**Air-powered swing clamp for welding fixtures**

**Who needs it**
- Builders of sheet-metal welding fixtures. The clamp presses a panel down, keeps hold if the air fails, and reports its position to the controller.

**Performance**
- Air-driven arm, opening 60° from closed
- 55 N m closing torque at the arm's pivot at 5 bar
- Holds 110 N m without air
- Opens at 5 bar after clamping at 55 N m, and by hand tool when there is no air
- Each stroke within 1 s, with 0.3 kg of tooling on the arm

**Size and mass**
- At most 290 mm long when closed and 60 mm wide, without hoses and cable
- At most 1.4 kg

**Must fit**
- Bracket above the clamp: two M6 screws 22.5 mm apart; two 5 mm shoulder screws with M4 threads, 28 mm apart and 60 mm behind them
- Contact block on the arm: four holes in line at 8 mm pitch, alternately 5 H7 and 5.8 mm, from the tip
- When closed, the middle of that row is 61.5 mm ahead of the M6 pair and 16.5 mm left of centre, seen from the front. The block's face is 60 mm below the bracket
- Air: G1/8 to ISO 228, oil-free, 5 bar, 6 bar at most
- Signals: 24 V DC, four-pin A-coded M12 plug to IEC 61076-2-101, one PNP output each for open and closed. "Closed" may appear only when the arm holds without air

**Duty**
- Indoors, with weld spatter and dust
- One million strokes without regreasing

**Business**
- 1,200 a year
- Works cost up to €220 each; tooling up to €15,000 in all
- Processes and suppliers are open

## Design

## What 55 N m asks of a small cylinder

The contact block sits 61.5 mm ahead of the M6 pair. I put the arm's shaft 9 mm behind that pair, so the lever is 70.5 mm and 55 N m gives 780 N at the block. Held load is twice that.

Positions below count from the nose (y) and the rod line (z).

| Option | Sum | Result |
|---|---|---|
| Cylinder straight on a 20 mm crank | 55 / 0.02 = 2,750 N, an 84 mm bore at 5 bar | Wider than 60 mm; no hold without air |
| 5° wedge, friction 0.1 on both faces | 2,750 × (0.087 + 0.2) = 790 N | Needs nearly twice the thrust of a 32 mm bore |
| Toggle: one link between rod and crank | Force rises toward dead centre | Chosen |

The toggle is weak in mid-swing: at 30° open, 402 N × 20 mm gives 8 N m before friction. Lifting 0.3 kg takes 0.2 N m. All 55 N m come only in the link's last 3°, about 0.1 mm at the block. The panel must therefore meet the block there, and the user must shim for that; the buyer has yet to be asked.

## Locking, and getting out again

Crank and link are both 20 mm between centres. The link stops 0.5 mm (1.4°) past dead centre, so a load on the arm pushes the piston onto its metal stop.

Opening sets the cylinder size. With lined bushes at 0.08, friction is 0.08 × (4/20 + 4/20 + 4/7.5) = 0.075 of the link force. Unlocking takes 2,750 × (0.025 + 0.075) = 275 N, plus about 30 N for seals.

| Choice | Sum | Result |
|---|---|---|
| 25 mm bore, 12 mm rod | 189 N back at 5 bar | Stays locked |
| **32 mm bore, 12 mm rod** | 402 N forward, 346 N back | Opens, with 41 N spare |
| 40 mm bore | 56% more air per stroke | Not needed |
| 15 mm crank and link | 3,667 × 0.1187 + 30 = 465 N to unlock | Stays locked |
| 30 mm crank and link | Stroke 45.2 mm: half as much air again, and about 20 mm more length | Not needed |

Closing needs 2,750 × (0.052 + 0.075) + 30 = 380 N at 3° before dead centre, of 402 N available.

Without air, a tap on a pin in the nose pushes the link's eye back 6.5 mm. That leaves the roller 6 mm, or about 17° of link, before dead centre.

## Where the locked force goes

At 110 N m the link carries 5,500 N, or 2,750 N per roller.

- **Roller track.** Contact is 5.2 mm long. Even at 55 N m, contact pressure on aluminium would be about 800 MPa, and the rollers would dent it. A hardened steel plate backs the locked rollers; at 110 N m it sees about 1,600 MPa. The rest of the guide is the aluminium head.
- **Roller pin, 8 mm.** Bending is 2,750 × 7.85 / 49.5 = 436 MPa, which calls for hardened bearing steel.
- **Link bushes, 8 × 5 mm.** 5,500 / 40 = 138 MPa, held still.
- **Shaft ends, 10 mm squares.** The block sits left, so I estimate 61% of the torque in the left end: 67,000 / (0.208 × 10³) = 322 MPa of nominal shear. A single-legged arm would put 529 MPa there, so the arm is a fork. Root fillets of 0.5 mm reduce the notch effect. Its peak stress, the left end's share and the cap screws' preload must be worked out before release.
- **Arm.** If one 7 × 17 mm leg took everything: 110,000 / 337 = 326 MPa, within the 650 MPa yield of quenched and tempered 42CrMo4.

The fork's legs are 36 mm apart and the shaft is 50 mm long, so a rigid fork cannot slide on endways. Its square seats are split, and two caps close them.

The head stays a closed arch round the toggle. The crank enters from below; rollers and sensor flag enter through a window in the right flank.

## A head without a casting die

At 1,200 a year, I expect a die with cores for the undercut guide to exceed the €15,000 by itself, and seats and tracks would still need machining. So metal pieces are cut from stock, and the tooling money goes into one plastic mould.

| Pieces | Material | Process and what it asks |
|---|---|---|
| Head, stop plate, cylinder bottom | aluminium 6061-T6 | Milled, anodised; cutter radii in pockets |
| Front cap | aluminium 6061-T6 | Turned at both ends, then milled, anodised |
| Cylinder tube | aluminium 6061-T6 | Turned from drawn tube, honed, hard anodised |
| Tube, nose and hatch plugs, piston | aluminium 6061-T6 | Turned |
| Support plate | tool steel O1 | Milled, drilled, hardened, ground |
| Drive shaft; link | case-hardening steel 16MnCr5 | Turned; milled. Case-hardened, bearing faces ground |
| Crank, rod fork, arm, arm caps | alloy steel 42CrMo4 | Milled as supplied, no later hardening; crank's hexagon broached |
| Release pin | alloy steel 42CrMo4 | Turned |
| Crank pin, roller pin, rollers | bearing steel 100Cr6 | Turned, hardened, ground |
| Sleeves | free-cutting steel 11SMnPb30 | Turned |
| Piston rod | steel C45 | Turned, ground, hard chromed |
| Flag | steel DC01 | Laser-cut, bent, zinc plated |
| Side and bottom sheets | stainless steel 304 | Laser-cut, countersunk |
| Switch housing | PBT-GF30 | Injection moulded; 1° draft, 1.6 mm walls |
| Switch board | FR4 | Etched and populated |

Bushes, seals, buffer, screws, clips, sensors and connectors are bought.

## Air and signals

The tube screws onto both ends with M34 × 1, so no tie rods add width. A 0.6 mm nozzle meters each air path. The rear port closes the clamp; the front cap opens it through its top or side port.

Two inductive sensors watch a flag on the fork. Its edge reaches the closed sensor's middle 0.2 mm past dead centre. Four short wires join board and M12 plug inside the housing, which is then potted. No cable crosses a moving joint.

## Assembly and service

1. Pin the support plate in the head. Fit left sleeve and left roller.
2. Raise crank and link from below, press the shaft through, then fit the right sleeve.
3. Insert rod and fork from behind, then right roller, roller pin and hatch plug.
4. Fit flag, side sheet, nose plug and arm.
5. Fit front cap, piston, tube, tube plug and bottom.
6. Close the underside. Fit the switch set, then the port plugs.

The flag is set at the final test through two holes in the side sheet. The right arm cap's screws are reached after the switch set comes off.

## Check against the brief

| Target | Verdict |
|---|---|
| 60° opening | Met by 30.3 mm of stroke; the buffer's seat sets it |
| 55 N m at 5 bar | To be tested; calculated need 380 of 402 N |
| Hold 110 N m without air | To be tested |
| Open at 5 bar | To be tested; calculated need 305 of 346 N |
| Release by hand | To be tested |
| 1 s stroke with 0.3 kg | To be tested; estimated 0.6 to 0.8 s |
| Length, width | Met: 261.1 of 290 mm and 52.8 of 60 mm |
| Mass | Met: about 1.2 of 1.4 kg |
| Bracket, block, air and plug interfaces | Met: M6 22.5 mm apart, shoulder screws 28 mm apart and 60 mm behind; block row at 8 mm pitch, 61.5 mm ahead, 16.5 mm left, 60 mm down; G1/8; M12, two PNP |
| 6 bar at most | Met: 0.6 × 17.1 / 1.65 = 6 MPa in the tube, which yields at 240 |
| Closed signal only when locked | To be tested on each clamp as its flag is set; nominally 0.2 mm past dead centre, less sensor drift, still to be worked out |
| Spatter, dust; one million strokes | To be tested |
| €220 and €15,000 | Not costed. Bar stock, a single mould and bought bushes serve it; quotes must settle it |

Still open:

- By calculation, closing has only 22 N to spare and unlocking 41 N, so the grease matters. If friction proves higher than assumed, the bore must grow to 40 mm.
- Five toleranced lengths set the lock, leaving 0.3 to 0.7 mm past dead centre. At 0.7 mm, unlocking has only about 14 N to spare.
- The lower tracks are aluminium, and a stuck arm pulled at full force can mark them. Steel strips would prevent it, but aren't in the model yet.
- The M6 holes leave 2.45 mm of roof over the tracks, so screws may reach only 7 mm in. The buyer must confirm that.

design.py (build123d, millimetres) builds the pieces and their assembly, and ends with product, the parts list, where each made piece names the folder of its shop programs. Its other words: bodies: what moves as one, the first standing still; joins: how the copies of a body hold; joints: a tree, each at 0 in the pose drawn; holds_by: the pair that keeps a setting, or hand, or load; flexible: thin and springy; stops: copies that meet at the end of a range; loops: pins that close a linkage; couples: gears, screws, belts and cables; followers: pushed along until they touch; cables: drawn only; order: each copy with the way it comes from, and how far; show: about six seconds of the product at work; stands: false if it is held, hung or bolted down; mounted: what a wall, door or bench holds; pushed: stays until it is moved on; in_place: wound, tied or threaded where it sits; yearly: how many are made in a year; spec: the ratings, loads, sizes and flows of such a product; drives: what moves each axis; tools: tool points with their payload; tolerances: datums, sizes and fits that matter, by piece. Part 1 of 2:

FILE: design.py
"""Pneumatic toggle clamp: 32 mm bore, 60 degrees of opening, forked arm with its pad on the left.

x runs across the fork, y from the nose to the cylinder, z up. Sizes in y count from the nose,
sizes in z from the rod line. Outlines are corners (a, b) or (a, b, radius); profiles are (radius, length).
"""
from math import asin, cos, degrees, radians, sin, sqrt, tan

from build123d import *


# ---------------------------------------------------------------- Toggle
ROD_LINE = 40                               # above the floor
SHAFT_Y, SHAFT_DROP = 39, 20
CRANK, LINK = 20, 20                        # between centres
OPENING, POSE = 60, 45                      # degrees from closed, where the arm is in line with the rod
OVER_CENTRE = 0.5                           # the link locks 1.4 degrees past dead centre
EYE_R, PIN_D, PIN_BUSH_D = 7, 8, 10         # eyes of crank, link and fork; bushes of link and rollers
CHEEKS_W, SLOT_W, LINK_T = 11.8, 5.2, 5     # crank and fork alike
KEY_R = EYE_R + 0.5                         # room round the eyes


def crank_pin_at(angle):
    return SHAFT_Y - CRANK * cos(radians(angle)), CRANK * sin(radians(angle)) - SHAFT_DROP


def roller_at(angle):
    y, z = crank_pin_at(angle)
    return y + sqrt(LINK**2 - z**2)


CLOSED_Y, POSE_Y, OPEN_Y = roller_at(0) - OVER_CENTRE, roller_at(POSE), roller_at(OPENING)
STROKE = OPEN_Y - CLOSED_Y

# ---------------------------------------------------------------- Threads and small standard parts
PITCH = {2: 0.4, 2.5: 0.45, 3: 0.5, 4: 0.7, 5: 0.8, 6: 1, 8: 1.25}      # ISO 261, coarse
CLEARANCE = {2: 2.4, 2.5: 2.9, 3: 3.4, 4: 4.5, 6: 6.6}                  # ISO 273, medium
FINE = 1                                                                # pitch of the tube's threads
SUNK_HEAD_D = 4.5                                                       # ISO 10642 M2
G18_D, G18_PITCH, G18_DRILL = 9.728, 0.907, 8.8                         # ISO 228 G1/8
CLIP_T, CLIP_GROOVE_W = 0.7, 0.75                                       # DIN 6799, size 4
SMALL_RING_W, SMALL_RING_DEPTH = 1.3, 0.8                               # groove for an O-ring cord of 1
BREAK, FINE_BREAK = 0.4, 0.3                                            # broken edges and lead-ins

# ---------------------------------------------------------------- Head
NOSE_W, BODY_W, HEAD_L, SHOULDER_Y = 32, 40, 100, 62
TOP, CHIN = 20, -33.5
CHIN_END, BELLY, BELLY_R = 72, -20, 8.2     # underside behind the shoulder
SLOPE_Y, SLOPE = 22.5, 13.5                 # the top falls toward the nose, in degrees
HEAD_SIDE = [(0, CHIN), (CHIN_END, CHIN), (CHIN_END, BELLY, BELLY_R), (HEAD_L, BELLY), (HEAD_L, TOP),
             (SLOPE_Y, TOP), (0, TOP - SLOPE_Y * tan(radians(SLOPE)))]
SHEET_T, LEDGE_Z = 1.5, 12.5                # the side sheet lies on the right flank, under the ledge
WAIST_Z = -4.5                              # below it the left flank is cut back, for the key of the arm's screws
SCORE_END, SCORE_DEPTH = 73, 0.25           # the line of the right flank runs on into the top face
PLUG_D, PLUG_SEAT = 26, 6.5
CIRCLIP_D, CIRCLIP_Y, CIRCLIP_GROOVE_W, CIRCLIP_T = 27.2, 1.2, 1.3, 1.2     # DIN 472, 26 x 1.2
THROAT_W, THROAT_H, THROAT_Y = 25.8, 12, 12.5                               # behind the plug, lets the support plate in
MOUNT_X, MOUNT_Y, MOUNT_TAP, MOUNT_DRILL = 11.25, 30, 8.5, 10               # two blind M6 with flat floors over the roller tracks, for screws that reach 7 in
TIE_X, TIE_Y, TIE_FIT_D = 14, 90, 5                                         # two shoulder screws ISO 7379 5 x M4 locate the clamp and hold its tail
TIE_FIT_L, TIE_STEP, TIE_TAP, TIE_DRILL = 3, 3.5, 14, 15.5                  # for their 8 mm threads; the right hole runs through, and its screw shuts it

# The head is a closed arch: both walls, both bearing seats and all four tracks are whole. It opens downward, and to the right behind the toggle.
ROLLER_D, ROLLER_W, ROLLER_X = 15, 6, 6.1
TRACK_Z, TRACK_LOW = ROLLER_D / 2 + 0.05, -ROLLER_D / 2 - 0.1               # upper and lower tracks
GUIDE_X, GUIDE_R, GUIDE_Y, GUIDE_END = 12.5, 10, 2.5, 65.5                  # a T-slot, with its cutter's corners
WELL_W, WELL_Y, WELL_R = 13.2, 7.5, 5.2                                     # the crank goes in from below
ENTRY_Y, ENTRY_D = 59.5, 20.5                                               # lets the T-slot cutter in
WELL = [(-WELL_W / 2, WELL_Y, WELL_R), (WELL_W / 2, WELL_Y, WELL_R), (WELL_W / 2, ENTRY_Y), (-WELL_W / 2, ENTRY_Y)]
WINDOW_Y, WINDOW_END, WINDOW_FLOOR, WINDOW_R = 54, 92, -6.4, 4.2            # room for fork and flag
WINDOW = [(WINDOW_Y, TRACK_LOW, WINDOW_R), (WINDOW_END, TRACK_LOW, WINDOW_R), (WINDOW_END, TRACK_Z, WINDOW_R), (WINDOW_Y, TRACK_Z, WINDOW_R)]
FLAG_WAY_X = 13.5                                                           # the flag runs on past the window's end
RIB_Z = TRACK_Z                                                             # a rib under the ledge backs the right M4, down to the flag's way
FLANKS = [(NOSE_W / 2 + SHEET_T, LEDGE_Z), (NOSE_W / 2, RIB_Z), (-NOSE_W / 2, WAIST_Z)]     # each x, and how high it reaches behind the shoulder
SUPPORT_Y, SUPPORT_T, SUPPORT_PLAY = 18, 4, 0.1                             # the hardened track over the locked rollers
SUPPORT_W, SUPPORT_L = 2 * GUIDE_X - SUPPORT_PLAY, 2 * GUIDE_R - SUPPORT_PLAY
SPRING_PIN_D, SPRING_PIN_L, SPRING_PIN_HOLE = 1.5, 10, 7.5                  # ISO 8752, one from each flank
HATCH_Y, HATCH_D, HATCH_RIM_D, HATCH_RIM_L, HATCH_PLAY = 44, 8.5, 11, 1, 0.1    # the roller pin goes in here
HATCH_L = NOSE_W / 2 - GUIDE_X
COLLAR_D, COLLAR_L = 22, 1.5                                                # the sleeves' collars stand between head and arm
SLEEVE_D, SLEEVE_L = 20, 10

# ---------------------------------------------------------------- Stop plate, in a rebate under the nose, and bottom sheet
SEAM_Z = -24
REBATE_L, REBATE_R, PLATE_GAP = 24, 1, 0.15
REBATE = [(-1, CHIN - 1), (REBATE_L, CHIN - 1), (REBATE_L, SEAM_Z, REBATE_R), (-1, SEAM_Z)]
PLATE_T, PLATE_L = SEAM_Z - CHIN, REBATE_L - PLATE_GAP
TROUGH_DEPTH = 3.8                          # under the crank
PLATE_SCREWS = [(x, y) for x in (-11, 11) for y in (6, 18)]                 # M4
PLATE_BORE_D, PLATE_BORE_DEPTH, PLATE_TAP, PLATE_DRILL = 7.5, 4.4, 8.2, 10
STOP_Y, STOP_D, STOP_L = SHAFT_Y - CRANK, 5, 6                              # stop screw under the link, set to a light preload
FLOOR_X, FLOOR_Y, FLOOR_R = 15.5, 22.5, 2                                   # the bottom sheet shuts the well
FLOOR = [(-FLOOR_X, FLOOR_Y, FLOOR_R), (FLOOR_X, FLOOR_Y, FLOOR_R), (FLOOR_X, CHIN_END, FLOOR_R), (-FLOOR_X, CHIN_END, FLOOR_R)]
FLOOR_SCREWS = [(x, y) for x in (-11.5, 11.5) for y in (27, 68)]            # M2
M2_TAP, M2_DRILL = 4.2, 5

# ---------------------------------------------------------------- Drive shaft, crank, pins, bearings
JOURNAL_D, BUSH_D, SQUARE, SQUARE_R = 14, 16, 10, 1
ROOT_R, JOURNAL_LEAD = 0.5, 1.5                                             # fillets at the squares' roots, which centre the arm; cones that enter the bushes
HEX, HEX_CORNERS, HEX_LEAD, HEX_PRESS = 14, 15.8, 0.6, 0.04                 # carries the crank
HUB_R, HUB_FILLET = 12, 8.5
RUN, PRESS = 0.04, 0.025                    # off or on the shaft's diameter, in reamed, bored or ground holes
SLOT_SLANT = 30                             # floor of the crank's slot
PIN_RUN_R, PIN_PRESS_R = (PIN_D - RUN) / 2, (PIN_D + PRESS) / 2
PIN_LEAD, PIN_END_D = 0.5, 7                # the crank pin is pressed into both cheeks, up to its shoulder
LOCK_PIN_D, LOCK_PIN_L, LOCK_SLOT_W = 1.5, 12, 1.6      # ISO 8752, in a slot across the crank pin's large end
LOCK_X, CRANK_PIN_X, PIN_END_R = (SLOT_W + CHEEKS_W) / 4, CHEEKS_W / 2 - 0.1, (PIN_END_D + PRESS) / 2
CRANK_PIN = [(0, -CRANK_PIN_X), (PIN_END_R - FINE_BREAK, -CRANK_PIN_X), (PIN_END_R, FINE_BREAK - CRANK_PIN_X), (PIN_END_R, -SLOT_W / 2),
             (PIN_RUN_R, -SLOT_W / 2), (PIN_RUN_R, SLOT_W / 2), (PIN_PRESS_R, SLOT_W / 2 + PIN_LEAD), (PIN_PRESS_R, CRANK_PIN_X - FINE_BREAK),
             (PIN_PRESS_R - FINE_BREAK, CRANK_PIN_X), (0, CRANK_PIN_X)]
ROLLER_PIN_X = ROLLER_X + ROLLER_W          # the roller pin floats between the guide's walls
SLEEVE_PRESS = 0.05                         # steel in aluminium

# ---------------------------------------------------------------- Arm: its y counts from the shaft, the pad is at -y
FORK_W, FORK_GAP, ARM_T, HEEL_R = 50, 36, 17, 20
ARM_L, BRIDGE_IN, BRIDGE_OUT = 87.5, 54, 63
PAD_X, PAD_W, PAD_FILLET, BRIDGE_R, CROTCH_R = -16.5, 13, 6, 5, 3.2
RAMP_Y, RAMP, LEG_CHAMFER, TIP_CHAMFER = 54.5, 30, 0.8, 0.6
PAD_FIRST, PAD_PITCH, PAD_DOWEL_D, PAD_SCREW_D = 5, 8, 5, 5.8
PAD_DOWELS = [(PAD_X, PAD_FIRST + k * PAD_PITCH - ARM_L) for k in (0, 2)]
PAD_SCREWS = [(PAD_X, PAD_FIRST + k * PAD_PITCH - ARM_L) for k in (1, 3)]
PARTING = 45                                # the caps part across the corners of the squares
CAP_L, CAP_GAP, CAP_SEAT, CAP_H, RIDGE_W, CAP_SCREW_U = 30, 0.5, 7, 13, 14.4, 11
CAP_TAP, CAP_DRILL, PARTING_STOCK, BOSS_FILLET = 6.5, 8.5, 1, 10.5
VEE, RELIEF_D, RELIEF_DEPTH = SQUARE / sqrt(2), 2, 0.3
LEG_T, LEG_X = (FORK_W - FORK_GAP) / 2, (FORK_W + FORK_GAP) / 4
PAD_LEFT, PAD_RIGHT, ARM_TOP = PAD_X - PAD_W / 2, PAD_X + PAD_W / 2, ARM_T - HEEL_R
RAMP_END = RAMP_Y + (FORK_W / 2 + PAD_LEFT) / tan(radians(RAMP))
JOURNAL_X = FORK_GAP / 2 - ROOT_R


def on_parting(along, out):
    """(y, z) of the arm, along its parting face and out of it."""
    c, s = cos(radians(PARTING)), sin(radians(PARTING))
    return out * s - along * c, out * c + along * s


ARM_SIDE = [(-ARM_L, -HEEL_R), (HEEL_R * tan(radians(PARTING) / 2), -HEEL_R, HEEL_R), on_parting(-HEEL_R, PARTING_STOCK),
            on_parting(CAP_L / 2, PARTING_STOCK), (ARM_TOP - CAP_L / 2 / sin(radians(PARTING)), ARM_TOP, BOSS_FILLET), (-ARM_L, ARM_TOP)]
ARM_PLAN = [(PAD_LEFT, -ARM_L), (PAD_RIGHT, -ARM_L), (PAD_RIGHT, -BRIDGE_OUT, PAD_FILLET), (FORK_W / 2, -BRIDGE_OUT, BRIDGE_R), (FORK_W / 2, HEEL_R),
            (FORK_GAP / 2, HEEL_R), (FORK_GAP / 2, -BRIDGE_IN, CROTCH_R), (-FORK_GAP / 2, -BRIDGE_IN, CROTCH_R), (-FORK_GAP / 2, HEEL_R),
            (-FORK_W / 2, HEEL_R), (-FORK_W / 2, -RAMP_Y), (PAD_LEFT, -RAMP_END)]

# ---------------------------------------------------------------- Rod fork and flag: their y counts from the roller pin
ROD_FORK_L = 40
ROD_TAP, ROD_DRILL = 13.5, 18                                               # M8
SET_SCREW_Y, SET_SCREW_L = 26.3, 4                                          # ISO 4028 M3 x 4
SENSOR_D, SENSOR_H, SENSOR_GAP = 5, 4.5, 0.7
CLOSED_SENSOR, OPEN_SENSOR = SENSORS = [(66.6, -3), (95.2, 4)]              # (y, z) of the head, on two levels
FLAG_SCREW_Z, FLAG_TAP, FLAG_DRILL = OPEN_SENSOR[1], 5.8, 6.6               # M2.5
FLAG_SCREWS = [(y, FLAG_SCREW_Z) for y in (15, 20)]
BOARD_X = 20.6                                                              # the sensors stand on this face
# A sensor switches as an edge reaches its middle. The vane's front edge does so only beyond dead centre; the blade's rear edge 5 degrees before open.
VANE_PAST, BLADE_PAST, FLAG_ADJUST = 0.3, 1.5, 0.8                          # each edge past that middle at its stop; the slot's play each way
FLAG_T, FLAG_BEND_R, FLAG_Y, JOG_Y = 1, 1, 11.5, 38                         # the jog stays behind the right wall
VANE_W, FLAG_WEB = 4.5, 2.5
JOG_H = BOARD_X - SENSOR_H - SENSOR_GAP - FLAG_T - CHEEKS_W / 2
VANE_Y, BLADE_END = CLOSED_SENSOR[0] - VANE_PAST - CLOSED_Y, OPEN_SENSOR[0] + BLADE_PAST - OPEN_Y
VANE_LOW, VANE_TOP, BLADE_LOW, BLADE_TOP = (z + way * SENSOR_D / 2 for _, z in SENSORS for way in (-1, 1))
FLAG = [(FLAG_Y, BLADE_LOW, 1), (VANE_Y - FLAG_WEB, BLADE_LOW), (VANE_Y, VANE_TOP), (VANE_Y, VANE_LOW), (VANE_Y + VANE_W, VANE_LOW, 1),
        (VANE_Y + VANE_W, VANE_TOP), (BLADE_END, VANE_TOP + FLAG_WEB), (BLADE_END, BLADE_TOP), (FLAG_Y, BLADE_TOP, 1)]
FLAG_SLOT_Y, FLAG_SLOT_L = (FLAG_SCREWS[0][0] + FLAG_SCREWS[1][0]) / 2, FLAG_SCREWS[1][0] - FLAG_SCREWS[0][0] + 2.5 + 2 * FLAG_ADJUST
VANE_ROOM_D, VANE_ROOM_DEPTH, VANE_ROOM_Z = 8, 3, -2.4                      # in the front cap, for the open clamp's vane
VANE_X = CHEEKS_W / 2 + JOG_H + FLAG_T / 2

# ---------------------------------------------------------------- Cylinder
BORE, ROD_D, TUBE_D, TUBE_L = 32, 12, 37.5, 73
CAP_HIGH, FRONT_L, BOTTOM_L = 45, 16, 22
FLANGE_D, FLANGE_L = 38.5, 1.6              # the tube plug's rim, between tube and bottom
TUBE_Y = HEAD_L + FRONT_L
TUBE_THREAD, TUBE_THREAD_L, THREAD_RELIEF, SPIGOT_L = 34, 7, 2, 14.5
RING_D, RING_Y, RING_W = 29, 10.5, 2.7      # groove for an O-ring 29 x 2
THREAD_NECK = 0.7                           # depth of the reliefs behind fine threads
LAND_R = BORE / 2 - 0.05
SPIGOT = [(TUBE_THREAD / 2 - THREAD_NECK, 0), (TUBE_THREAD / 2 - THREAD_NECK, THREAD_RELIEF), (TUBE_THREAD / 2, THREAD_RELIEF),
          (TUBE_THREAD / 2, TUBE_THREAD_L), (LAND_R, TUBE_THREAD_L + TUBE_THREAD / 2 - LAND_R), (LAND_R, RING_Y), (RING_D / 2, RING_Y),
          (RING_D / 2, RING_Y + RING_W), (LAND_R, RING_Y + RING_W), (LAND_R, SPIGOT_L - BREAK), (LAND_R - BREAK, SPIGOT_L)]
SEAL_LEAD, TUBE_RELIEF_D = 1.3, 34.2        # cones that the seals ride up
MOUTH = [(TUBE_THREAD / 2, 0), (TUBE_THREAD / 2, TUBE_THREAD_L), (TUBE_RELIEF_D / 2, TUBE_THREAD_L), (TUBE_RELIEF_D / 2, TUBE_THREAD_L + THREAD_RELIEF),
         ((TUBE_THREAD - FINE) / 2, TUBE_THREAD_L + THREAD_RELIEF), (BORE / 2, TUBE_THREAD_L + THREAD_RELIEF + SEAL_LEAD)]
NECK_D, NECK_L, NECK_SEAT = 20, 10, 15                                      # pilot of the front cap in the head
FRONT_SCREWS = [(x, z) for x in (-12.5, 12.5) for z in (-17, 17)]           # M3 x 16, front cap to head
FRONT_BORE_D, FRONT_BORE_DEPTH, FRONT_TAP, FRONT_DRILL = 6, 4.2, 5.1, 6
ROD_BUSH_D, ROD_BUSH_L, ROD_WAY_D = 14, 15, 12.5
SCRAPER_D, SCRAPER_L, SCRAPER_GROOVE_W, LIP_D, LIP_L = 18.1, 6, 6.2, 17, 1.8
SCRAPER_Y = FRONT_L + SPIGOT_L - LIP_L - SCRAPER_GROOVE_W
NECK = [((NECK_D - RUN) / 2 - BREAK, -NECK_L), ((NECK_D - RUN) / 2, BREAK - NECK_L), ((NECK_D - RUN) / 2, 0)]
GLAND = [(0, -NECK_L), (ROD_BUSH_D / 2 + BREAK, -NECK_L), (ROD_BUSH_D / 2, BREAK - NECK_L), (ROD_BUSH_D / 2, ROD_BUSH_L - NECK_L), (ROD_WAY_D / 2, ROD_BUSH_L - NECK_L),
         (ROD_WAY_D / 2, SCRAPER_Y), (SCRAPER_D / 2, SCRAPER_Y), (SCRAPER_D / 2, SCRAPER_Y + SCRAPER_GROOVE_W), (LIP_D / 2, SCRAPER_Y + SCRAPER_GROOVE_W),
         (LIP_D / 2, FRONT_L + SPIGOT_L - BREAK), (LIP_D / 2 + BREAK, FRONT_L + SPIGOT_L), (0, FRONT_L + SPIGOT_L)]
FRONT_PORT_Y, REAR_PORT_X, REAR_PORT_Y = FRONT_L / 2, -13.5, BOTTOM_L / 2
AIR_D, AIR_R, REAR_AIR_R = 3, 11.7, 12.3    # drillings from the ports to the chambers
NOZZLE_D, NOZZLE_L, NOZZLE_SUNK, NOZZLE_TAP = 0.6, 4, 1, 6      # an M3 nozzle in each drilling meters the air both ways
BLEED_DEPTH = 0.8                           # lets the air under the seated piston, so that all of it pulls out of lock
PORT_TAP, PORT_FLOOR = 7.4, AIR_R - AIR_D / 2 - 0.5
PORT_DRILL = CAP_HIGH / 2 - PORT_FLOOR
PORT_PLUG_D, PORT_PLUG_H, SIDE_PLUG_D, SIDE_PLUG_H, PLUG_THREAD_L = 12, 1, 12.5, 2.5, 5.5
DISH_D, DISH_DEPTH = 7.5, 0.8               # in the port plugs' heads

# The round tube plug is screwed home. The square bottom turns freely on its pilot, and one screw clamps it square with the front cap.
PILOT_D, PILOT_L, PILOT_SEAT = 16, 8, 8.3
GALLERY_D, GALLERY_DEPTH = 33, 1.5          # ring room between two O-rings, which joins the drillings at any angle
PLUG_WAY_D, SPANNER_D, SPANNER_DEPTH = 2, 3, 4
BOTTOM_TAP, BOTTOM_DRILL, BOTTOM_BORE_D, BOTTOM_BORE_DEPTH = 11.6, 13.2, 11, 8      # M6 x 16

PISTON_D, PISTON_L, LANDING_D, LANDING_L, STUD_D = 31.7, 12, 20, 0.5, 8
BAND_D, BAND_Y, BAND_W = 30, 2, 3
SEAL_D, SEAL_Y, SEAL_W = 27, 7, 3.3
ROD_L = TUBE_Y + SPIGOT_L - CLOSED_Y - ROD_FORK_L                           # from the fork to the piston
BUFFER_D, BUFFER_T, BUFFER_PLAY = 21, 4, 0.1                                # the opening stop
BUFFER_SEAT = BUFFER_T - (TUBE_L - 2 * SPIGOT_L - PISTON_L - STROKE)        # its depth sets the opening
NUT_ROOM_D, NUT_ROOM_DEPTH = 16, 7.8
TUBE_PLUG = [(0, -SPIGOT_L), *[(r, -y) for r, y in reversed(SPIGOT)], (TUBE_D / 2, 0), (FLANGE_D / 2, (FLANGE_D - TUBE_D) / 2), (FLANGE_D / 2, FLANGE_L),
             ((PILOT_D - RUN) / 2, FLANGE_L), ((PILOT_D - RUN) / 2, FLANGE_L + PILOT_L - BREAK), ((PILOT_D - RUN) / 2 - BREAK, FLANGE_L + PILOT_L), (0, FLANGE_L + PILOT_L)]
ROD_R = (ROD_D - 0.06) / 2                  # before 0.015 of hard chrome
M8_NECK_D, M8_RELIEF, M8_LEAD = 6.2, 2.5, 0.9
ROD_THREAD_L, TIP_L, DOG_GROOVE_D, DOG_GROOVE_W = 11.5, 17, 5, 2.4
STUD_PLAIN, STUD_L, STUD_RING_Y = 8.5, 20.3, 3.5
DOG_Y = SET_SCREW_Y - ROD_FORK_L
ROD_FRONT = [(0, -TIP_L), (M8_NECK_D / 2 - BREAK, -TIP_L), (M8_NECK_D / 2, BREAK - TIP_L), (M8_NECK_D / 2, DOG_Y - DOG_GROOVE_W / 2),
             (DOG_GROOVE_D / 2, DOG_Y - DOG_GROOVE_W / 2), (DOG_GROOVE_D / 2, DOG_Y + DOG_GROOVE_W / 2), (M8_NECK_D / 2, DOG_Y + DOG_GROOVE_W / 2),
             (M8_NECK_D / 2, -ROD_THREAD_L), (STUD_D / 2, M8_LEAD - ROD_THREAD_L), (STUD_D / 2, -M8_RELIEF), (M8_NECK_D / 2, -M8_RELIEF), (M8_NECK_D / 2, 0),
             (ROD_R - BREAK, 0), (ROD_R, BREAK)]
STUD_R = (STUD_D - RUN) / 2
ROD_REAR = [(ROD_R, -SEAL_LEAD), (ROD_R - BREAK, 0), (STUD_R, 0), (STUD_R, STUD_RING_Y), (STUD_D / 2 - SMALL_RING_DEPTH, STUD_RING_Y),
            (STUD_D / 2 - SMALL_RING_DEPTH, STUD_RING_Y + SMALL_RING_W), (STUD_R, STUD_RING_Y + SMALL_RING_W), (STUD_R, STUD_PLAIN), (M8_NECK_D / 2, STUD_PLAIN),
            (M8_NECK_D / 2, STUD_PLAIN + M8_RELIEF), (STUD_D / 2, STUD_PLAIN + M8_RELIEF), (STUD_D / 2, STUD_L - M8_LEAD), (M8_NECK_D / 2, STUD_L), (0, STUD_L)]

# ---------------------------------------------------------------- Nose plug and release pin
PLUG_RIM, PLUG_T, PLUG_BOSS_D = 3.9, 5.9, 12
RELEASE_HEAD_D, RELEASE_HEAD_L = 8, 1
PLUG_Y = PLUG_SEAT - PLUG_RIM
RELEASE_D, RELEASE_TRAVEL, RELEASE_RING_Y = 6, 7, 2.8
RELEASE_GROOVE_D, RELEASE_TIP_D = 4, 5
RELEASE_L = CLOSED_Y - EYE_R - PLUG_Y + RELEASE_TRAVEL - 0.5                # the closed link drives it out to 0.5 from its stop
RELEASE_BORE_D, PLUG_PLAY = 8.2, 0.08
CIRCLIP_IN_R, CIRCLIP_OFFSET, CIRCLIP_EYE_R = 11.8, 0.3, 2.1
EYE_RING_R, EYE_SPREAD, CIRCLIP_TURN = 10.8, 26, -10                        # where the circlip's eyes stand

# ---------------------------------------------------------------- Switch set: outlines are (y, z) of the head
SWITCH_GAP, SWITCH_END, SWITCH_TOP, SWITCH_LOW, SWITCH_X = 0.2, 106, 19, -8, 26.5
SWITCH_WALL, DRAFT, SWITCH_R = 1.6, 1, 1
PARTING_X = BODY_W / 2 + SWITCH_GAP
COVER_H, PLINTH_H = SWITCH_X - PARTING_X, PARTING_X - NOSE_W / 2 - SHEET_T
SHEET_Y, SHEET_END, SHEET_TOP, SHEET_LOW = 6, HEAD_L - SWITCH_GAP, LEDGE_Z - SWITCH_GAP, BELLY
EAR_Y, FOOT_W, FOOT_LOW, FOOT_H = 70, 13, -27, 6.5
SOCKET_Y, SOCKET_D, SOCKET_DEPTH, WIRE_WAY_D, WIRE_WAY_X = (EAR_Y + SHEET_END) / 2, 9, 5.5, 6, 1.4
SWITCH_SCREWS = [(SOCKET_Y - 10, -13), (SOCKET_Y + 10, -13)]                # M3
SWITCH_BORE_D, SWITCH_BORE_DEPTH, M3_TAP, M3_DRILL = 6, 3.1, 5.6, 7
SHEET_SCREWS = [(12, -13), (54, -13), (37, 9.3)]                            # M2
SHEET_SLANT, SHEET_NOTCH_R, SENSOR_HOLE_D = (5, 7), COLLAR_D / 2 + 0.3, 6
KEY_HOLES, KEY_HOLE_D = [(OPEN_Y + y, z) for y, z in FLAG_SCREWS], 3.4      # under the housing, for setting the flag
SHEET = [(SHEET_Y, SHEET_TOP, 1), (SHEET_Y, SHEET_LOW + SHEET_SLANT[1], 2), (SHEET_Y + SHEET_SLANT[0], SHEET_LOW, 2), (SHEET_END, SHEET_LOW, 1),
         (SHEET_END, RIB_Z - SWITCH_GAP, 1), (SHOULDER_Y - SWITCH_GAP, RIB_Z - SWITCH_GAP), (SHOULDER_Y - SWITCH_GAP, SHEET_TOP, 1)]
LENS_AT, LENS_D, LENS_H, LENS_HOLE_D = (84, 5.3), 8, 1.3, 6
UNDERSIDE = [(SHOULDER_Y, SWITCH_LOW), (EAR_Y, SWITCH_LOW), (EAR_Y, SHEET_LOW), (SOCKET_Y - FOOT_W / 2, SHEET_LOW), (SOCKET_Y - FOOT_W / 2, FOOT_LOW),
             (SOCKET_Y + FOOT_W / 2, FOOT_LOW), (SOCKET_Y + FOOT_W / 2, SHEET_LOW), (SHEET_END, SHEET_LOW)]
COVER = [*UNDERSIDE, (SHEET_END, SWITCH_LOW), (SWITCH_END, SWITCH_LOW), (SWITCH_END, SWITCH_TOP), (SHOULDER_Y, SWITCH_TOP)]
PLINTH = [*UNDERSIDE, (SHEET_END, SHEET_TOP), (SHOULDER_Y, SHEET_TOP)]
FOOT = [*UNDERSIDE[4:6], (SOCKET_Y + FOOT_W / 2, BELLY - 0.3), (SOCKET_Y - FOOT_W / 2, BELLY - 0.3)]
ROOM_Y, ROOM_Z = (SHOULDER_Y + SWITCH_WALL, SHEET_END - SWITCH_WALL), (SWITCH_LOW + SWITCH_WALL, SHEET_TOP - SWITCH_WALL)
CHANNEL_W, CHANNEL_LOW = 11, SHEET_LOW + SWITCH_WALL                        # for the plug's leads
EAR_TOP = -8.6                                                              # cored out above the screws
ROOM = [(ROOM_Y[0], ROOM_Z[0]), (EAR_Y + SWITCH_WALL, ROOM_Z[0]), (EAR_Y + SWITCH_WALL, EAR_TOP), (SOCKET_Y - CHANNEL_W / 2, EAR_TOP),
        (SOCKET_Y - CHANNEL_W / 2, CHANNEL_LOW), (SOCKET_Y + CHANNEL_W / 2, CHANNEL_LOW), (SOCKET_Y + CHANNEL_W / 2, EAR_TOP), (ROOM_Y[1], EAR_TOP),
        (ROOM_Y[1], ROOM_Z[1]), (ROOM_Y[0], ROOM_Z[1])]
CORING = [(ROOM_Y[0], LEDGE_Z), (HEAD_L, LEDGE_Z), (HEAD_L, ROOM_Z[0]), (SWITCH_END - SWITCH_WALL, ROOM_Z[0]),
          (SWITCH_END - SWITCH_WALL, SWITCH_TOP - SWITCH_WALL), (ROOM_Y[0], SWITCH_TOP - SWITCH_WALL)]
BOARD_L, BOARD_W, BOARD_T, BOARD_R = 33, 16, 1, 1.5
BOARD_AT = (sum(ROOM_Y) / 2, sum(ROOM_Z) / 2)
BOARD_SCREWS, BOARD_HOLE_D = [(-12.5, 4.5), (12.5, -4.5)], 1.9              # from the board's middle
POST_D, POST_HOLE_D, POST_HOLE_DEPTH = 3.6, 1.35, 4.0
BOARD_SCREW_D, BOARD_SCREW_L, BOARD_HEAD_D, BOARD_HEAD_H = 1.6, 4.5, 3, 1.1
LEAD_PITCH, LEAD_HOLE_D = 1.5, 0.7                                          # the sensors' pins
BOARD_SENSORS = [(y - BOARD_AT[0], z - BOARD_AT[1]) for y, z in SENSORS]
BOARD_POSTS = [(BOARD_AT[0] + a, BOARD_AT[1] + b) for a, b in BOARD_SCREWS]
HEADER_W, HEADER_L, HEADER_H, LEAD_PLUG_L = 6, 4.25, 2.9, 2                 # JST SH, four ways, side entry
HEADER_BACK = 0.8                                                           # from the board's edge
RESIN_SUNK = 0.3                                                            # the potting's face, below the housing's rim


# ================================================================ Features that several pieces share
def outline(corners, plane=Plane.XY, radius=0):
    """A sketch through the corners, each rounded by its own radius or else by the common one."""
    with BuildSketch(plane) as sketch:
        Polygon(*[corner[:2] for corner in corners], align=None)
        for a, b, *own in corners:
            if own or radius:
                fillet(sketch.vertices().sort_by_distance((a, b, 0))[0], own[0] if own else radius)
    return sketch.sketch


def face(origin, outward):
    """A face of the piece to drill from."""
    return Plane(origin=origin, z_dir=outward)


def tap_drill(size):
    return round(size - PITCH[size], 2) if size < 8 else 6.8


def tapped(size, thread, drilled, core=None):
    """A tapped hole at the present places: the thread, and the tap drill below it."""
    down = (Align.CENTER, Align.CENTER, Align.MAX)
    Cylinder(size / 2, thread, align=down, mode=Mode.SUBTRACT)
    Cylinder((core or tap_drill(size)) / 2, drilled, align=down, mode=Mode.SUBTRACT)


def bored(diameter, depth, lead_in=0):
    """A blind hole at the present places, with a chamfer at its mouth."""
    down = (Align.CENTER, Align.CENTER, Align.MAX)
    Cylinder(diameter / 2, depth, align=down, mode=Mode.SUBTRACT)
    if lead_in:
        Cone(diameter / 2, diameter / 2 + lead_in, lead_in, align=down, mode=Mode.SUBTRACT)


def turned(profile):
    """A piece that is one profile turned about z."""
    with BuildPart() as piece:
        revolve(outline(profile, Plane.XZ), Axis.Z)
    return piece.part


def vee(plane):
    """A whole square seat, with a diagonal on the plane's x axis and a relief in its upper and lower corners."""
    with BuildSketch(plane) as sketch:
        Rectangle(SQUARE, SQUARE, rotation=45)
        SlotOverall(2 * (VEE + RELIEF_DEPTH), RELIEF_D, rotation=90)
    return sketch.sketch


# ================================================================ Head and what closes it
def make_head():
    with BuildPart() as head:
        extrude(outline(HEAD_SIDE, Plane.YZ), BODY_W / 2, both=True)
        for x, z in FLANKS:
            flank = [(-1, CHIN - 1), (HEAD_L + 1, CHIN - 1), (HEAD_L + 1, z), (SHOULDER_Y, z), (SHOULDER_Y, TOP + 1), (-1, TOP + 1)]
            extrude(outline(flank, Plane.YZ.offset(x)), BODY_W, dir=(x, 0, 0), mode=Mode.SUBTRACT)

        # underside: rebate for the stop plate, the crank's well, threads for plate and bottom sheet
        extrude(outline(REBATE, Plane.YZ), BODY_W, both=True, mode=Mode.SUBTRACT)
        chamfer(head.edges().filter_by(Axis.X).sort_by_distance((0, 0, SEAM_Z))[0], BREAK)
        extrude(outline(WELL, Plane.XY.offset(CHIN)), TRACK_Z - CHIN, dir=(0, 0, 1), mode=Mode.SUBTRACT)
        with Locations(face((0, ENTRY_Y, CHIN), (0, 0, -1))):
            bored(ENTRY_D, TRACK_Z - CHIN)
        with Locations(*[face((x, y, SEAM_Z), (0, 0, -1)) for x, y in PLATE_SCREWS]):
            tapped(4, PLATE_TAP, PLATE_DRILL)
        with Locations(*[face((x, y, CHIN), (0, 0, -1)) for x, y in FLOOR_SCREWS]):
            tapped(2, M2_TAP, M2_DRILL)

        # roller guide, and the support plate's seat in its roof
        with BuildSketch(Plane.XY.offset(TRACK_LOW)):
            with Locations((0, (GUIDE_Y + GUIDE_END) / 2)):
                RectangleRounded(2 * GUIDE_X, GUIDE_END - GUIDE_Y, GUIDE_R)
        extrude(amount=TRACK_Z - TRACK_LOW, mode=Mode.SUBTRACT)
        with BuildSketch(Plane.XY.offset(TRACK_Z)):
            with Locations((0, SUPPORT_Y)):
                SlotOverall(2 * GUIDE_X, 2 * GUIDE_R)
        extrude(amount=SUPPORT_T, mode=Mode.SUBTRACT)

        # both flanks: seats of the sleeves, holes of the spring pins
        with Locations(*[face((side * NOSE_W / 2, SHAFT_Y, -SHAFT_DROP), (side, 0, 0)) for side in (-1, 1)]):
            bored(SLEEVE_D, NOSE_W / 2, BREAK)
        with Locations(*[face((side * NOSE_W / 2, SUPPORT_Y, TRACK_Z + SUPPORT_T / 2), (side, 0, 0)) for side in (-1, 1)]):
            bored(SPRING_PIN_D, NOSE_W / 2)

        # right flank: window, flag way, hatch and threads
        extrude(outline(WINDOW, Plane.YZ.offset(WINDOW_FLOOR)), NOSE_W, dir=(1, 0, 0), mode=Mode.SUBTRACT)
        with Locations((FLAG_WAY_X, SHOULDER_Y, TRACK_LOW)):
            Box(NOSE_W, HEAD_L, TRACK_Z - TRACK_LOW, align=Align.MIN, mode=Mode.SUBTRACT)
        with Locations(face((NOSE_W / 2, HATCH_Y, 0), (1, 0, 0))):
            bored(HATCH_D, HATCH_L)
            bored(HATCH_RIM_D, HATCH_RIM_L)
        with Locations(*[face((NOSE_W / 2, y, z), (1, 0, 0)) for y, z in SHEET_SCREWS]):
            tapped(2, M2_TAP, M2_DRILL)
        with Locations(*[face((NOSE_W / 2, y, z), (1, 0, 0)) for y, z in SWITCH_SCREWS]):
            tapped(3, M3_TAP, M3_DRILL)

        # nose: seat of the plug, with the circlip's groove, and the throat
        with Locations(face((0, 0, 0), (0, -1, 0))):
            bored(PLUG_D, PLUG_SEAT, FINE_BREAK)
        with Locations(face((0, CIRCLIP_Y, 0), (0, -1, 0))):
            bored(CIRCLIP_D, CIRCLIP_GROOVE_W)
        with BuildSketch(Plane.XZ):
            SlotOverall(THROAT_W, THROAT_H)
        extrude(amount=-THROAT_Y, mode=Mode.SUBTRACT)

        # rear: pilot and threads for the front cap
        with Locations(face((0, HEAD_L, 0), (0, 1, 0))):
            bored(NECK_D, NECK_SEAT, BREAK)
        with Locations(*[face((x, HEAD_L, z), (0, 1, 0)) for x, z in FRONT_SCREWS]):
            tapped(3, FRONT_TAP, FRONT_DRILL)

        # mounting face
        with Locations((-MOUNT_X, MOUNT_Y, TOP), (MOUNT_X, MOUNT_Y, TOP)):
            tapped(6, MOUNT_TAP, MOUNT_DRILL)
        with Locations((-TIE_X, TIE_Y, TOP), (TIE_X, TIE_Y, TOP)):
            tapped(4, TIE_TAP, TIE_DRILL)
            bored(TIE_FIT_D - 0.2, TIE_STEP)
            bored(TIE_FIT_D, TIE_FIT_L, FINE_BREAK)
        with Locations(Location((NOSE_W / 2, SHOULDER_Y, TOP), (0, 45, 0))):
            Box(SCORE_DEPTH * sqrt(2), SCORE_END - SHOULDER_Y, SCORE_DEPTH * sqrt(2), align=(Align.CENTER, Align.MIN, Align.CENTER), mode=Mode.SUBTRACT)
        with Locations((NOSE_W / 2, SHOULDER_Y, TOP), (NOSE_W / 2, SCORE_END, TOP)):
            Cone(0, SCORE_DEPTH, SCORE_DEPTH, align=(Align.CENTER, Align.CENTER, Align.MAX), mode=Mode.SUBTRACT)
    return head.part


def make_stop_plate():
    with BuildPart() as plate:
        Box(NOSE_W, PLATE_L, PLATE_T, align=(Align.CENTER, Align.MIN, Align.MAX))
        chamfer(plate.edges().filter_by(Axis.X).sort_by_distance((0, PLATE_L, 0))[0], REBATE_R)
        chamfer(plate.edges().filter_by(Axis.X).group_by(Axis.Y)[0], BREAK)
        extrude(outline(WELL), TROUGH_DEPTH, dir=(0, 0, -1), mode=Mode.SUBTRACT)
        with Locations(*[face((x, y, -PLATE_T), (0, 0, -1)) for x, y in PLATE_SCREWS]):
            CounterBoreHole(CLEARANCE[4] / 2, PLATE_BORE_D / 2, PLATE_BORE_DEPTH)
        with Locations((0, STOP_Y)):
            Hole(STOP_D / 2)
    return plate.part


def make_support_plate():
    with BuildPart() as plate:
        with BuildSketch():
            SlotOverall(SUPPORT_W, SUPPORT_L)
        extrude(amount=SUPPORT_T)
        with Locations(*[face((side * SUPPORT_W / 2, 0, SUPPORT_T / 2), (side, 0, 0)) for side in (-1, 1)]):
            bored(SPRING_PIN_D, SPRING_PIN_HOLE)
    return plate.part


def make_hatch_plug():
    with BuildPart() as plug:
        down = (Align.CENTER, Align.CENTER, Align.MAX)
        Cylinder((HATCH_D - HATCH_PLAY) / 2, HATCH_L, align=down)
        Cylinder((HATCH_RIM_D - 2 * HATCH_PLAY) / 2, HATCH_RIM_L, align=down)
        chamfer(plug.edges().filter_by(GeomType.CIRCLE).sort_by(Axis.Z)[0], FINE_BREAK)
    return plug.part


def make_bottom_sheet():
    with BuildPart() as sheet:
        extrude(outline(FLOOR), SHEET_T, dir=(0, 0, 1))
        with Locations(*[(x, y, SHEET_T) for x, y in FLOOR_SCREWS]):
            CounterSinkHole(CLEARANCE[2] / 2, SUNK_HEAD_D / 2, counter_sink_angle=90)
    return sheet.part


def make_side_sheet():
    with BuildPart() as sheet:
        extrude(outline(SHEET), SHEET_T, dir=(0, 0, 1))
        with Locations((SHAFT_Y, -SHAFT_DROP)):
            Hole(SHEET_NOTCH_R)
        with Locations(*SENSORS):
            Hole(SENSOR_HOLE_D / 2)
        with Locations(OPEN_SENSOR):        # this hole is open to the edge under the rib
            Box(SENSOR_HOLE_D, SENSOR_HOLE_D, SHEET_T, align=(Align.CENTER, Align.MIN, Align.MIN), mode=Mode.SUBTRACT)
        with Locations(*KEY_HOLES):
            Hole(KEY_HOLE_D / 2)
        with Locations(*SWITCH_SCREWS):
            Hole(CLEARANCE[3] / 2)
        with Locations(*[(y, z, SHEET_T) for y, z in SHEET_SCREWS]):
            CounterSinkHole(CLEARANCE[2] / 2, SUNK_HEAD_D / 2, counter_sink_angle=90)
    return sheet.part


def make_nose_plug():
    with BuildPart() as plug:
        up = (Align.CENTER, Align.CENTER, Align.MIN)
        Cylinder((PLUG_D - PLUG_PLAY) / 2, PLUG_RIM, align=up)
        chamfer(plug.edges().filter_by(GeomType.CIRCLE), BREAK)
        Cylinder(PLUG_BOSS_D / 2, PLUG_T, align=up)
        with Locations(face((0, 0, 0), (0, 0, -1))):
            bored(RELEASE_BORE_D, RELEASE_HEAD_L)
        with Locations(face((0, 0, RELEASE_HEAD_L), (0, 0, -1))):
            bored(RELEASE_D, PLUG_T, FINE_BREAK)
        with Locations((0, 0, RELEASE_RING_Y)):
            Cylinder(RELEASE_D / 2 + SMALL_RING_DEPTH, SMALL_RING_W, align=up, mode=Mode.SUBTRACT)
    return plug.part


def make_release_pin():
    clip = PLUG_T + RELEASE_TRAVEL
    with BuildPart() as pin:
        up = (Align.CENTER, Align.CENTER, Align.MIN)
        Cylinder((RELEASE_D - RUN) / 2, clip, align=up)
        chamfer(pin.edges().filter_by(GeomType.CIRCLE).sort_by(Axis.Z)[-1], (RELEASE_D - RUN - RELEASE_TIP_D) / 2)
        Cylinder(RELEASE_HEAD_D / 2, RELEASE_HEAD_L, align=up)
        Cylinder(RELEASE_TIP_D / 2, RELEASE_L, align=up)
        ends = pin.edges().filter_by(GeomType.CIRCLE).sort_by(Axis.Z)
        chamfer([ends[0], ends[-1]], BREAK)
        groove = [(RELEASE_GROOVE_D / 2, clip), (RELEASE_D, clip), (RELEASE_D, clip + CLIP_GROOVE_W), (RELEASE_GROOVE_D / 2, clip + CLIP_GROOVE_W)]
        revolve(outline(groove, Plane.XZ), Axis.Z, mode=Mode.SUBTRACT)
    return pin.part


# ================================================================ Toggle and arm
def crank_slot(reach=2 * CRANK):
    """Corners (y, z) of the crank's slot. Its floor slants to clear the link at every angle."""
    c, s = cos(radians(SLOT_SLANT)), sin(radians(SLOT_SLANT))
    return [(-CRANK + out * c + along * s, along * c - out * s) for out, along in ((KEY_R, -reach), (KEY_R, reach), (-reach, reach), (-reach, -reach))]


def make_crank():
    with BuildPart() as crank:
        with BuildSketch(Plane.YZ):
            Circle(HUB_R)
            with Locations((-CRANK / 2, 0)):
                SlotCenterToCenter(CRANK, 2 * EYE_R)
        extrude(amount=CHEEKS_W / 2, both=True)
        fillet(crank.edges().filter_by(Axis.X).filter_by_position(Axis.Y, -HUB_R, 0), HUB_FILLET)
        with BuildSketch(Plane.YZ):
            RegularPolygon(HEX / 2, 6, major_radius=False)
        extrude(amount=CHEEKS_W, both=True, mode=Mode.SUBTRACT)
        with Locations(face((CHEEKS_W / 2, -CRANK, 0), (1, 0, 0))):
            bored(PIN_D, CHEEKS_W / 2, FINE_BREAK)
            bored(PIN_END_D, CHEEKS_W)
        extrude(outline(crank_slot(), Plane.YZ), SLOT_W / 2, both=True, mode=Mode.SUBTRACT)
        with Locations((LOCK_X, -CRANK, EYE_R)):
            bored(LOCK_PIN_D, 2 * EYE_R)
    return crank.part


def shaft_profile():
    """The right half of the turned shaft, from its journal's end to its middle."""
    journal = (JOURNAL_D - RUN) / 2
    return [(journal - FINE_BREAK, FORK_GAP / 2), (journal, FORK_GAP / 2 - JOURNAL_LEAD), (journal, CHEEKS_W / 2), (HEX_CORNERS / 2, CHEEKS_W / 2 - HEX_LEAD)]


def make_drive_shaft():
    profile = shaft_profile()
    half = [(x, r) for r, x in [(0, FORK_W / 2), (profile[0][0], FORK_W / 2), *profile]]
    with BuildPart() as shaft:
        with BuildSketch(Plane.YZ):
            RegularPolygon((HEX + HEX_PRESS) / 2, 6, major_radius=False)
        extrude(amount=JOURNAL_X, both=True)
        with BuildSketch(Plane.YZ):
            RectangleRounded(SQUARE, SQUARE, SQUARE_R)
        extrude(amount=FORK_W / 2, both=True)
        fillet([edge for shoulder in shaft.faces().filter_by(Plane.YZ) for root in shoulder.inner_wires() for edge in root.edges()], ROOT_R)
        revolve(outline([*half, *[(-x, r) for x, r in reversed(half)]]), Axis.X, mode=Mode.INTERSECT)
        chamfer(shaft.faces().sort_by(Axis.X)[0].edges() + shaft.faces().sort_by(Axis.X)[-1].edges(), BREAK)
    return shaft.part


def make_sleeve():
    with BuildPart() as sleeve:
        Cylinder((SLEEVE_D + SLEEVE_PRESS) / 2, SLEEVE_L, align=(Align.CENTER, Align.CENTER, Align.MAX))
        Cylinder(COLLAR_D / 2, COLLAR_L, align=(Align.CENTER, Align.CENTER, Align.MIN))
        Hole(BUSH_D / 2)
        ends = sleeve.edges().filter_by(GeomType.CIRCLE).group_by(Axis.Z)
        chamfer(ends[0] + ends[-1], BREAK)
    return sleeve.part


def make_link():
    with BuildPart() as link:
        with BuildSketch():
            SlotCenterToCenter(LINK, 2 * EYE_R)
        extrude(amount=LINK_T / 2, both=True)
        with GridLocations(LINK, 0, 2, 1):
            Hole(PIN_BUSH_D / 2)
        chamfer(link.edges().filter_by(Plane.XY), FINE_BREAK)
    return link.part


def make_crank_pin():
    with BuildPart() as pin:
        revolve(outline(CRANK_PIN, Plane.XZ), Axis.Z)
        with Locations((0, 0, LOCK_X - LOCK_PIN_D / 2)):
            Box(2 * PIN_D, LOCK_SLOT_W, CHEEKS_W, align=(Align.CENTER, Align.CENTER, Align.MIN), mode=Mode.SUBTRACT)
    return pin.part

def make_roller_pin():
    with BuildPart() as pin:
        Cylinder(PIN_RUN_R, 2 * ROLLER_PIN_X)
        chamfer(pin.edges().filter_by(GeomType.CIRCLE), BREAK)
    return pin.part


def make_roller():
    with BuildPart() as roller:
        Cylinder(ROLLER_D / 2, ROLLER_W)
        Hole(PIN_BUSH_D / 2)
        chamfer(roller.edges().filter_by(GeomType.CIRCLE), BREAK)
    return roller.part


def make_rod_fork():
    with BuildPart() as fork:
        with BuildSketch(Plane.YZ):
            Circle(EYE_R)
            Rectangle(ROD_FORK_L, 2 * EYE_R, align=(Align.MIN, Align.CENTER))
        extrude(amount=CHEEKS_W / 2, both=True)
        Box(SLOT_W, 2 * KEY_R, 2 * KEY_R, mode=Mode.SUBTRACT)
        with Locations(face((CHEEKS_W / 2, 0, 0), (1, 0, 0))):
            bored(PIN_D, CHEEKS_W, BREAK)
        with Locations(face((0, ROD_FORK_L, 0), (0, 1, 0))):
            tapped(8, ROD_TAP, ROD_DRILL)
        with Locations((0, SET_SCREW_Y, EYE_R)):
            bored(3, EYE_R)
        with Locations(*[face((CHEEKS_W / 2, y, z), (1, 0, 0)) for y, z in FLAG_SCREWS]):
            tapped(2.5, FLAG_TAP, FLAG_DRILL)
    return fork.part


def make_flag():
    """Its z is the head's x, and counts from the fork's cheek."""
    end, outer = VANE_Y + VANE_W, FLAG_BEND_R + FLAG_T
    section = [(FLAG_Y, 0), (JOG_Y + FLAG_T, 0, outer), (JOG_Y + FLAG_T, JOG_H, FLAG_BEND_R), (end, JOG_H), (end, JOG_H + FLAG_T),
               (JOG_Y, JOG_H + FLAG_T, outer), (JOG_Y, FLAG_T, FLAG_BEND_R), (FLAG_Y, FLAG_T)]
    with BuildPart() as flag:
        extrude(outline(section, Plane.XZ), TRACK_Z, both=True)
        extrude(outline(FLAG), JOG_H + FLAG_T, dir=(0, 0, 1), mode=Mode.INTERSECT)
        with BuildSketch():
            with Locations((FLAG_SLOT_Y, FLAG_SCREW_Z)):
                SlotOverall(FLAG_SLOT_L, CLEARANCE[2.5])
        extrude(amount=FLAG_T, mode=Mode.SUBTRACT)
    return flag.part


def make_arm():
    parting = Plane(origin=(0, 0, 0), x_dir=(1, 0, 0), z_dir=(0, *on_parting(0, 1)))
    with BuildPart() as arm:
        extrude(outline(ARM_SIDE, Plane.YZ), FORK_W / 2, both=True)
        chamfer(arm.edges().filter_by(Plane.YZ), LEG_CHAMFER)
        extrude(outline(ARM_PLAN), HEEL_R + 1, both=True, mode=Mode.INTERSECT)
        chamfer(arm.faces().sort_by(Axis.Y)[0].edges(), TIP_CHAMFER)
        split(bisect_by=parting, keep=Keep.BOTTOM)
        extrude(vee(Plane.YZ.rotated((-PARTING, 0, 0))), FORK_W, both=True, mode=Mode.SUBTRACT)
        with Locations(parting), GridLocations(2 * LEG_X, 2 * CAP_SCREW_U, 2, 2):
            tapped(4, CAP_TAP, CAP_DRILL)
        with Locations(*PAD_DOWELS):
            Hole(PAD_DOWEL_D / 2)
        with Locations(*PAD_SCREWS):
            Hole(PAD_SCREW_D / 2)
    return arm.part


def make_arm_cap():
    with BuildPart() as cap:
        with Locations((0, 0, CAP_GAP)):
            Box(CAP_L, LEG_T, CAP_SEAT - CAP_GAP, align=(Align.CENTER, Align.CENTER, Align.MIN))
            Box(RIDGE_W, LEG_T, CAP_H - CAP_GAP, align=(Align.CENTER, Align.CENTER, Align.MIN))
        extrude(vee(Plane.XZ), LEG_T, both=True, mode=Mode.SUBTRACT)
        with GridLocations(2 * CAP_SCREW_U, 0, 2, 1):
            Hole(CLEARANCE[4] / 2)
    return cap.part


# ================================================================ Cylinder
def make_front_cap():
    with BuildPart() as cap:
        Box(BODY_W, FRONT_L, CAP_HIGH, align=(Align.CENTER, Align.MIN, Align.CENTER))
        chamfer(cap.faces().sort_by(Axis.Z)[-1].edges(), BREAK)
        revolve(outline([(0, -NECK_L), *NECK, (0, 0)]), Axis.Y)
        revolve(outline([(0, FRONT_L), *[(r, FRONT_L + y) for r, y in SPIGOT], (0, FRONT_L + SPIGOT_L)]), Axis.Y)
        revolve(outline(GLAND), Axis.Y, mode=Mode.SUBTRACT)
        with Locations((0, FRONT_PORT_Y, CAP_HIGH / 2)):
            tapped(G18_D, PORT_TAP, PORT_DRILL, G18_DRILL)
        with Locations(face((-BODY_W / 2, FRONT_PORT_Y, 0), (-1, 0, 0))):
            tapped(G18_D, PORT_TAP, BODY_W / 2 - PORT_FLOOR, G18_DRILL)
        with Locations(*[face((x, FRONT_L + SPIGOT_L, z), (0, 1, 0)) for x, z in ((0, AIR_R), (-AIR_R, 0))]):
            tapped(3, NOZZLE_TAP, FRONT_L + SPIGOT_L - FRONT_PORT_Y)
        with Locations((0, FRONT_L + SPIGOT_L, 0)):
            Box(AIR_D, BLEED_DEPTH, AIR_R, align=(Align.CENTER, Align.MAX, Align.MIN), mode=Mode.SUBTRACT)
        with Locations(*[face((x, FRONT_L, z), (0, 1, 0)) for x, z in FRONT_SCREWS]):
            bored(FRONT_BORE_D, FRONT_BORE_DEPTH)
            bored(CLEARANCE[3], FRONT_L)
        with Locations(face((VANE_X, 0, VANE_ROOM_Z), (0, -1, 0))):
            bored(VANE_ROOM_D, VANE_ROOM_DEPTH)
    return cap.part


def make_tube():
    outside = [(TUBE_D / 2, TUBE_L), (TUBE_D / 2, 0)]
    return turned([*MOUTH, *[(r, TUBE_L - z) for r, z in reversed(MOUTH)], *outside])


def make_tube_plug():
    with BuildPart() as plug:
        revolve(outline(TUBE_PLUG), Axis.Y)
        with Locations(face((0, -SPIGOT_L, 0), (0, -1, 0))):
            bored(NUT_ROOM_D, NUT_ROOM_DEPTH)
            bored(BUFFER_D + BUFFER_PLAY, BUFFER_SEAT)
        with Locations(face((0, FLANGE_L + PILOT_L, 0), (0, 1, 0))):
            tapped(6, BOTTOM_TAP, BOTTOM_DRILL)
        with Locations(face((-REAR_AIR_R, FLANGE_L, 0), (0, 1, 0))):
            bored(PLUG_WAY_D, FLANGE_L + SPIGOT_L)
        with Locations(*[face((0, FLANGE_L, side * REAR_AIR_R), (0, 1, 0)) for side in (-1, 1)]):
            bored(SPANNER_D, SPANNER_DEPTH)
    return plug.part


def make_cylinder_bottom():
    with BuildPart() as bottom:
        Box(BODY_W, BOTTOM_L, CAP_HIGH, align=(Align.CENTER, Align.MIN, Align.CENTER))
        chamfer(bottom.faces().sort_by(Axis.Z)[-1].edges(), BREAK)
        with Locations(face((0, 0, 0), (0, -1, 0))):
            bored(GALLERY_D, GALLERY_DEPTH)
        with Locations(face((0, GALLERY_DEPTH, 0), (0, -1, 0))):
            bored(PILOT_D, PILOT_SEAT - GALLERY_DEPTH, FINE_BREAK)
        with Locations(face((0, BOTTOM_L, 0), (0, 1, 0))):
            CounterBoreHole(CLEARANCE[6] / 2, BOTTOM_BORE_D / 2, BOTTOM_BORE_DEPTH)
        with Locations((REAR_PORT_X, REAR_PORT_Y, CAP_HIGH / 2)):
            tapped(G18_D, PORT_TAP, PORT_DRILL, G18_DRILL)
        with Locations((-REAR_AIR_R, REAR_PORT_Y, CAP_HIGH / 2)):
            bored(AIR_D, CAP_HIGH / 2 + AIR_D)
        with Locations(face((-REAR_AIR_R, GALLERY_DEPTH, 0), (0, -1, 0))):
            tapped(3, NOZZLE_TAP, REAR_PORT_Y - GALLERY_DEPTH)
    return bottom.part


def make_piston():
    with BuildPart() as piston:
        up = (Align.CENTER, Align.CENTER, Align.MIN)
        with Locations((0, 0, LANDING_L)):
            Cylinder(PISTON_D / 2, PISTON_L - LANDING_L, align=up)
        chamfer(piston.edges().filter_by(GeomType.CIRCLE), BREAK)
        Cylinder(LANDING_D / 2, LANDING_L, align=up)
        for diameter, z, width in ((BAND_D, BAND_Y, BAND_W), (SEAL_D, SEAL_Y, SEAL_W)):
            revolve(outline([(diameter / 2, z), (BORE, z), (BORE, z + width), (diameter / 2, z + width)], Plane.XZ), Axis.Z, mode=Mode.SUBTRACT)
        with Locations(face((0, 0, 0), (0, 0, -1))):
            bored(STUD_D, PISTON_L, BREAK)
    return piston.part


def make_piston_rod():
    return turned([*ROD_FRONT, *[(r, ROD_L + z) for r, z in ROD_REAR]])


# ================================================================ Switch set
def switch_shell():
    """The housing's outside: z is the head's x, and counts from the mould's parting."""
    with BuildPart() as shell:
        extrude(outline(COVER, radius=SWITCH_R), COVER_H, taper=DRAFT)
        for corners, depth in ((PLINTH, PLINTH_H), (FOOT, FOOT_H)):
            extrude(outline([(a, -b) for a, b in reversed(corners)], Plane.XY.rotated((180, 0, 0)), SWITCH_R), depth, taper=DRAFT)
    return shell.part


def switch_socket():
    """The seat of the M12 plug and the way for its leads."""
    with BuildPart() as socket:
        up = (Align.CENTER, Align.CENTER, Align.MIN)
        with Locations(face((SOCKET_Y, FOOT_LOW, 0), (0, 1, 0))):
            Cylinder(SOCKET_D / 2, SOCKET_DEPTH, align=up)
        with Locations(face((SOCKET_Y, FOOT_LOW, WIRE_WAY_X), (0, 1, 0))):
            Cylinder(WIRE_WAY_D / 2, CHANNEL_LOW - FOOT_LOW + 1, align=up)
    return socket.part


def make_switch_housing():
    floor, seat = COVER_H - SWITCH_WALL, BOARD_X + BOARD_T - PARTING_X
    with BuildPart() as housing:
        add(switch_shell())
        extrude(outline(ROOM, Plane.XY.offset(-PLINTH_H), SWITCH_R), PLINTH_H + floor, taper=DRAFT, mode=Mode.SUBTRACT)
        extrude(outline(CORING, radius=SWITCH_R), floor, taper=DRAFT, mode=Mode.SUBTRACT)
        with BuildSketch(Plane.XY.offset(seat)):
            with Locations(*BOARD_POSTS):
                Circle(POST_D / 2)
        extrude(amount=floor - seat, taper=-DRAFT)
        with Locations(*[face((y, z, seat), (0, 0, -1)) for y, z in BOARD_POSTS]):
            bored(POST_HOLE_D, POST_HOLE_DEPTH)
        with Locations(*[(y, z, COVER_H) for y, z in SWITCH_SCREWS]):
            CounterBoreHole(CLEARANCE[3] / 2, SWITCH_BORE_D / 2, SWITCH_BORE_DEPTH)
        with Locations((*LENS_AT, COVER_H)):
            bored(LENS_HOLE_D, SWITCH_WALL)
        add(switch_socket(), mode=Mode.SUBTRACT)
    return housing.part


def make_potting():
    """Clear resin fills the housing's room. Only the layer that shuts the board in is drawn."""
    board = BOARD_X - PARTING_X
    with BuildPart() as resin:
        extrude(outline(ROOM, Plane.XY.offset(-PLINTH_H), SWITCH_R), PLINTH_H + board, taper=DRAFT)
        split(bisect_by=Plane.XY.offset(RESIN_SUNK - PLINTH_H))
        with Locations(*[(y, z, board) for y, z in SENSORS]):
            bored(SENSOR_D, SENSOR_H)
        with Locations(*[(y, z, board) for y, z in BOARD_POSTS]):
            bored(BOARD_HEAD_D, BOARD_HEAD_H)
    return resin.part


def make_switch_board():
    with BuildPart() as board:
        with BuildSketch():
            RectangleRounded(BOARD_L, BOARD_W, BOARD_R)
        extrude(amount=BOARD_T)
        with Locations(*BOARD_SCREWS):
            Hole(BOARD_HOLE_D / 2)
        with Locations(*BOARD_SENSORS), GridLocations(0, LEAD_PITCH, 1, 3):
            Hole(LEAD_HOLE_D / 2)
    return board.part


# ================================================================ Bought parts
def with_socket(profile, across_flats, depth):
    """A turned part with a hexagon socket in its top face."""
    with BuildPart() as part:
        revolve(outline(profile, Plane.XZ), Axis.Z)
        with BuildSketch(Plane.XY.offset(max(z for _, z in profile))):
            RegularPolygon(across_flats / 2, 6, major_radius=False)
        extrude(amount=-depth, mode=Mode.SUBTRACT)
    return part.part


def shank(size, length):
    return [(0, -length), (0.39 * size, -length), (size / 2, 0.12 * size - length)]
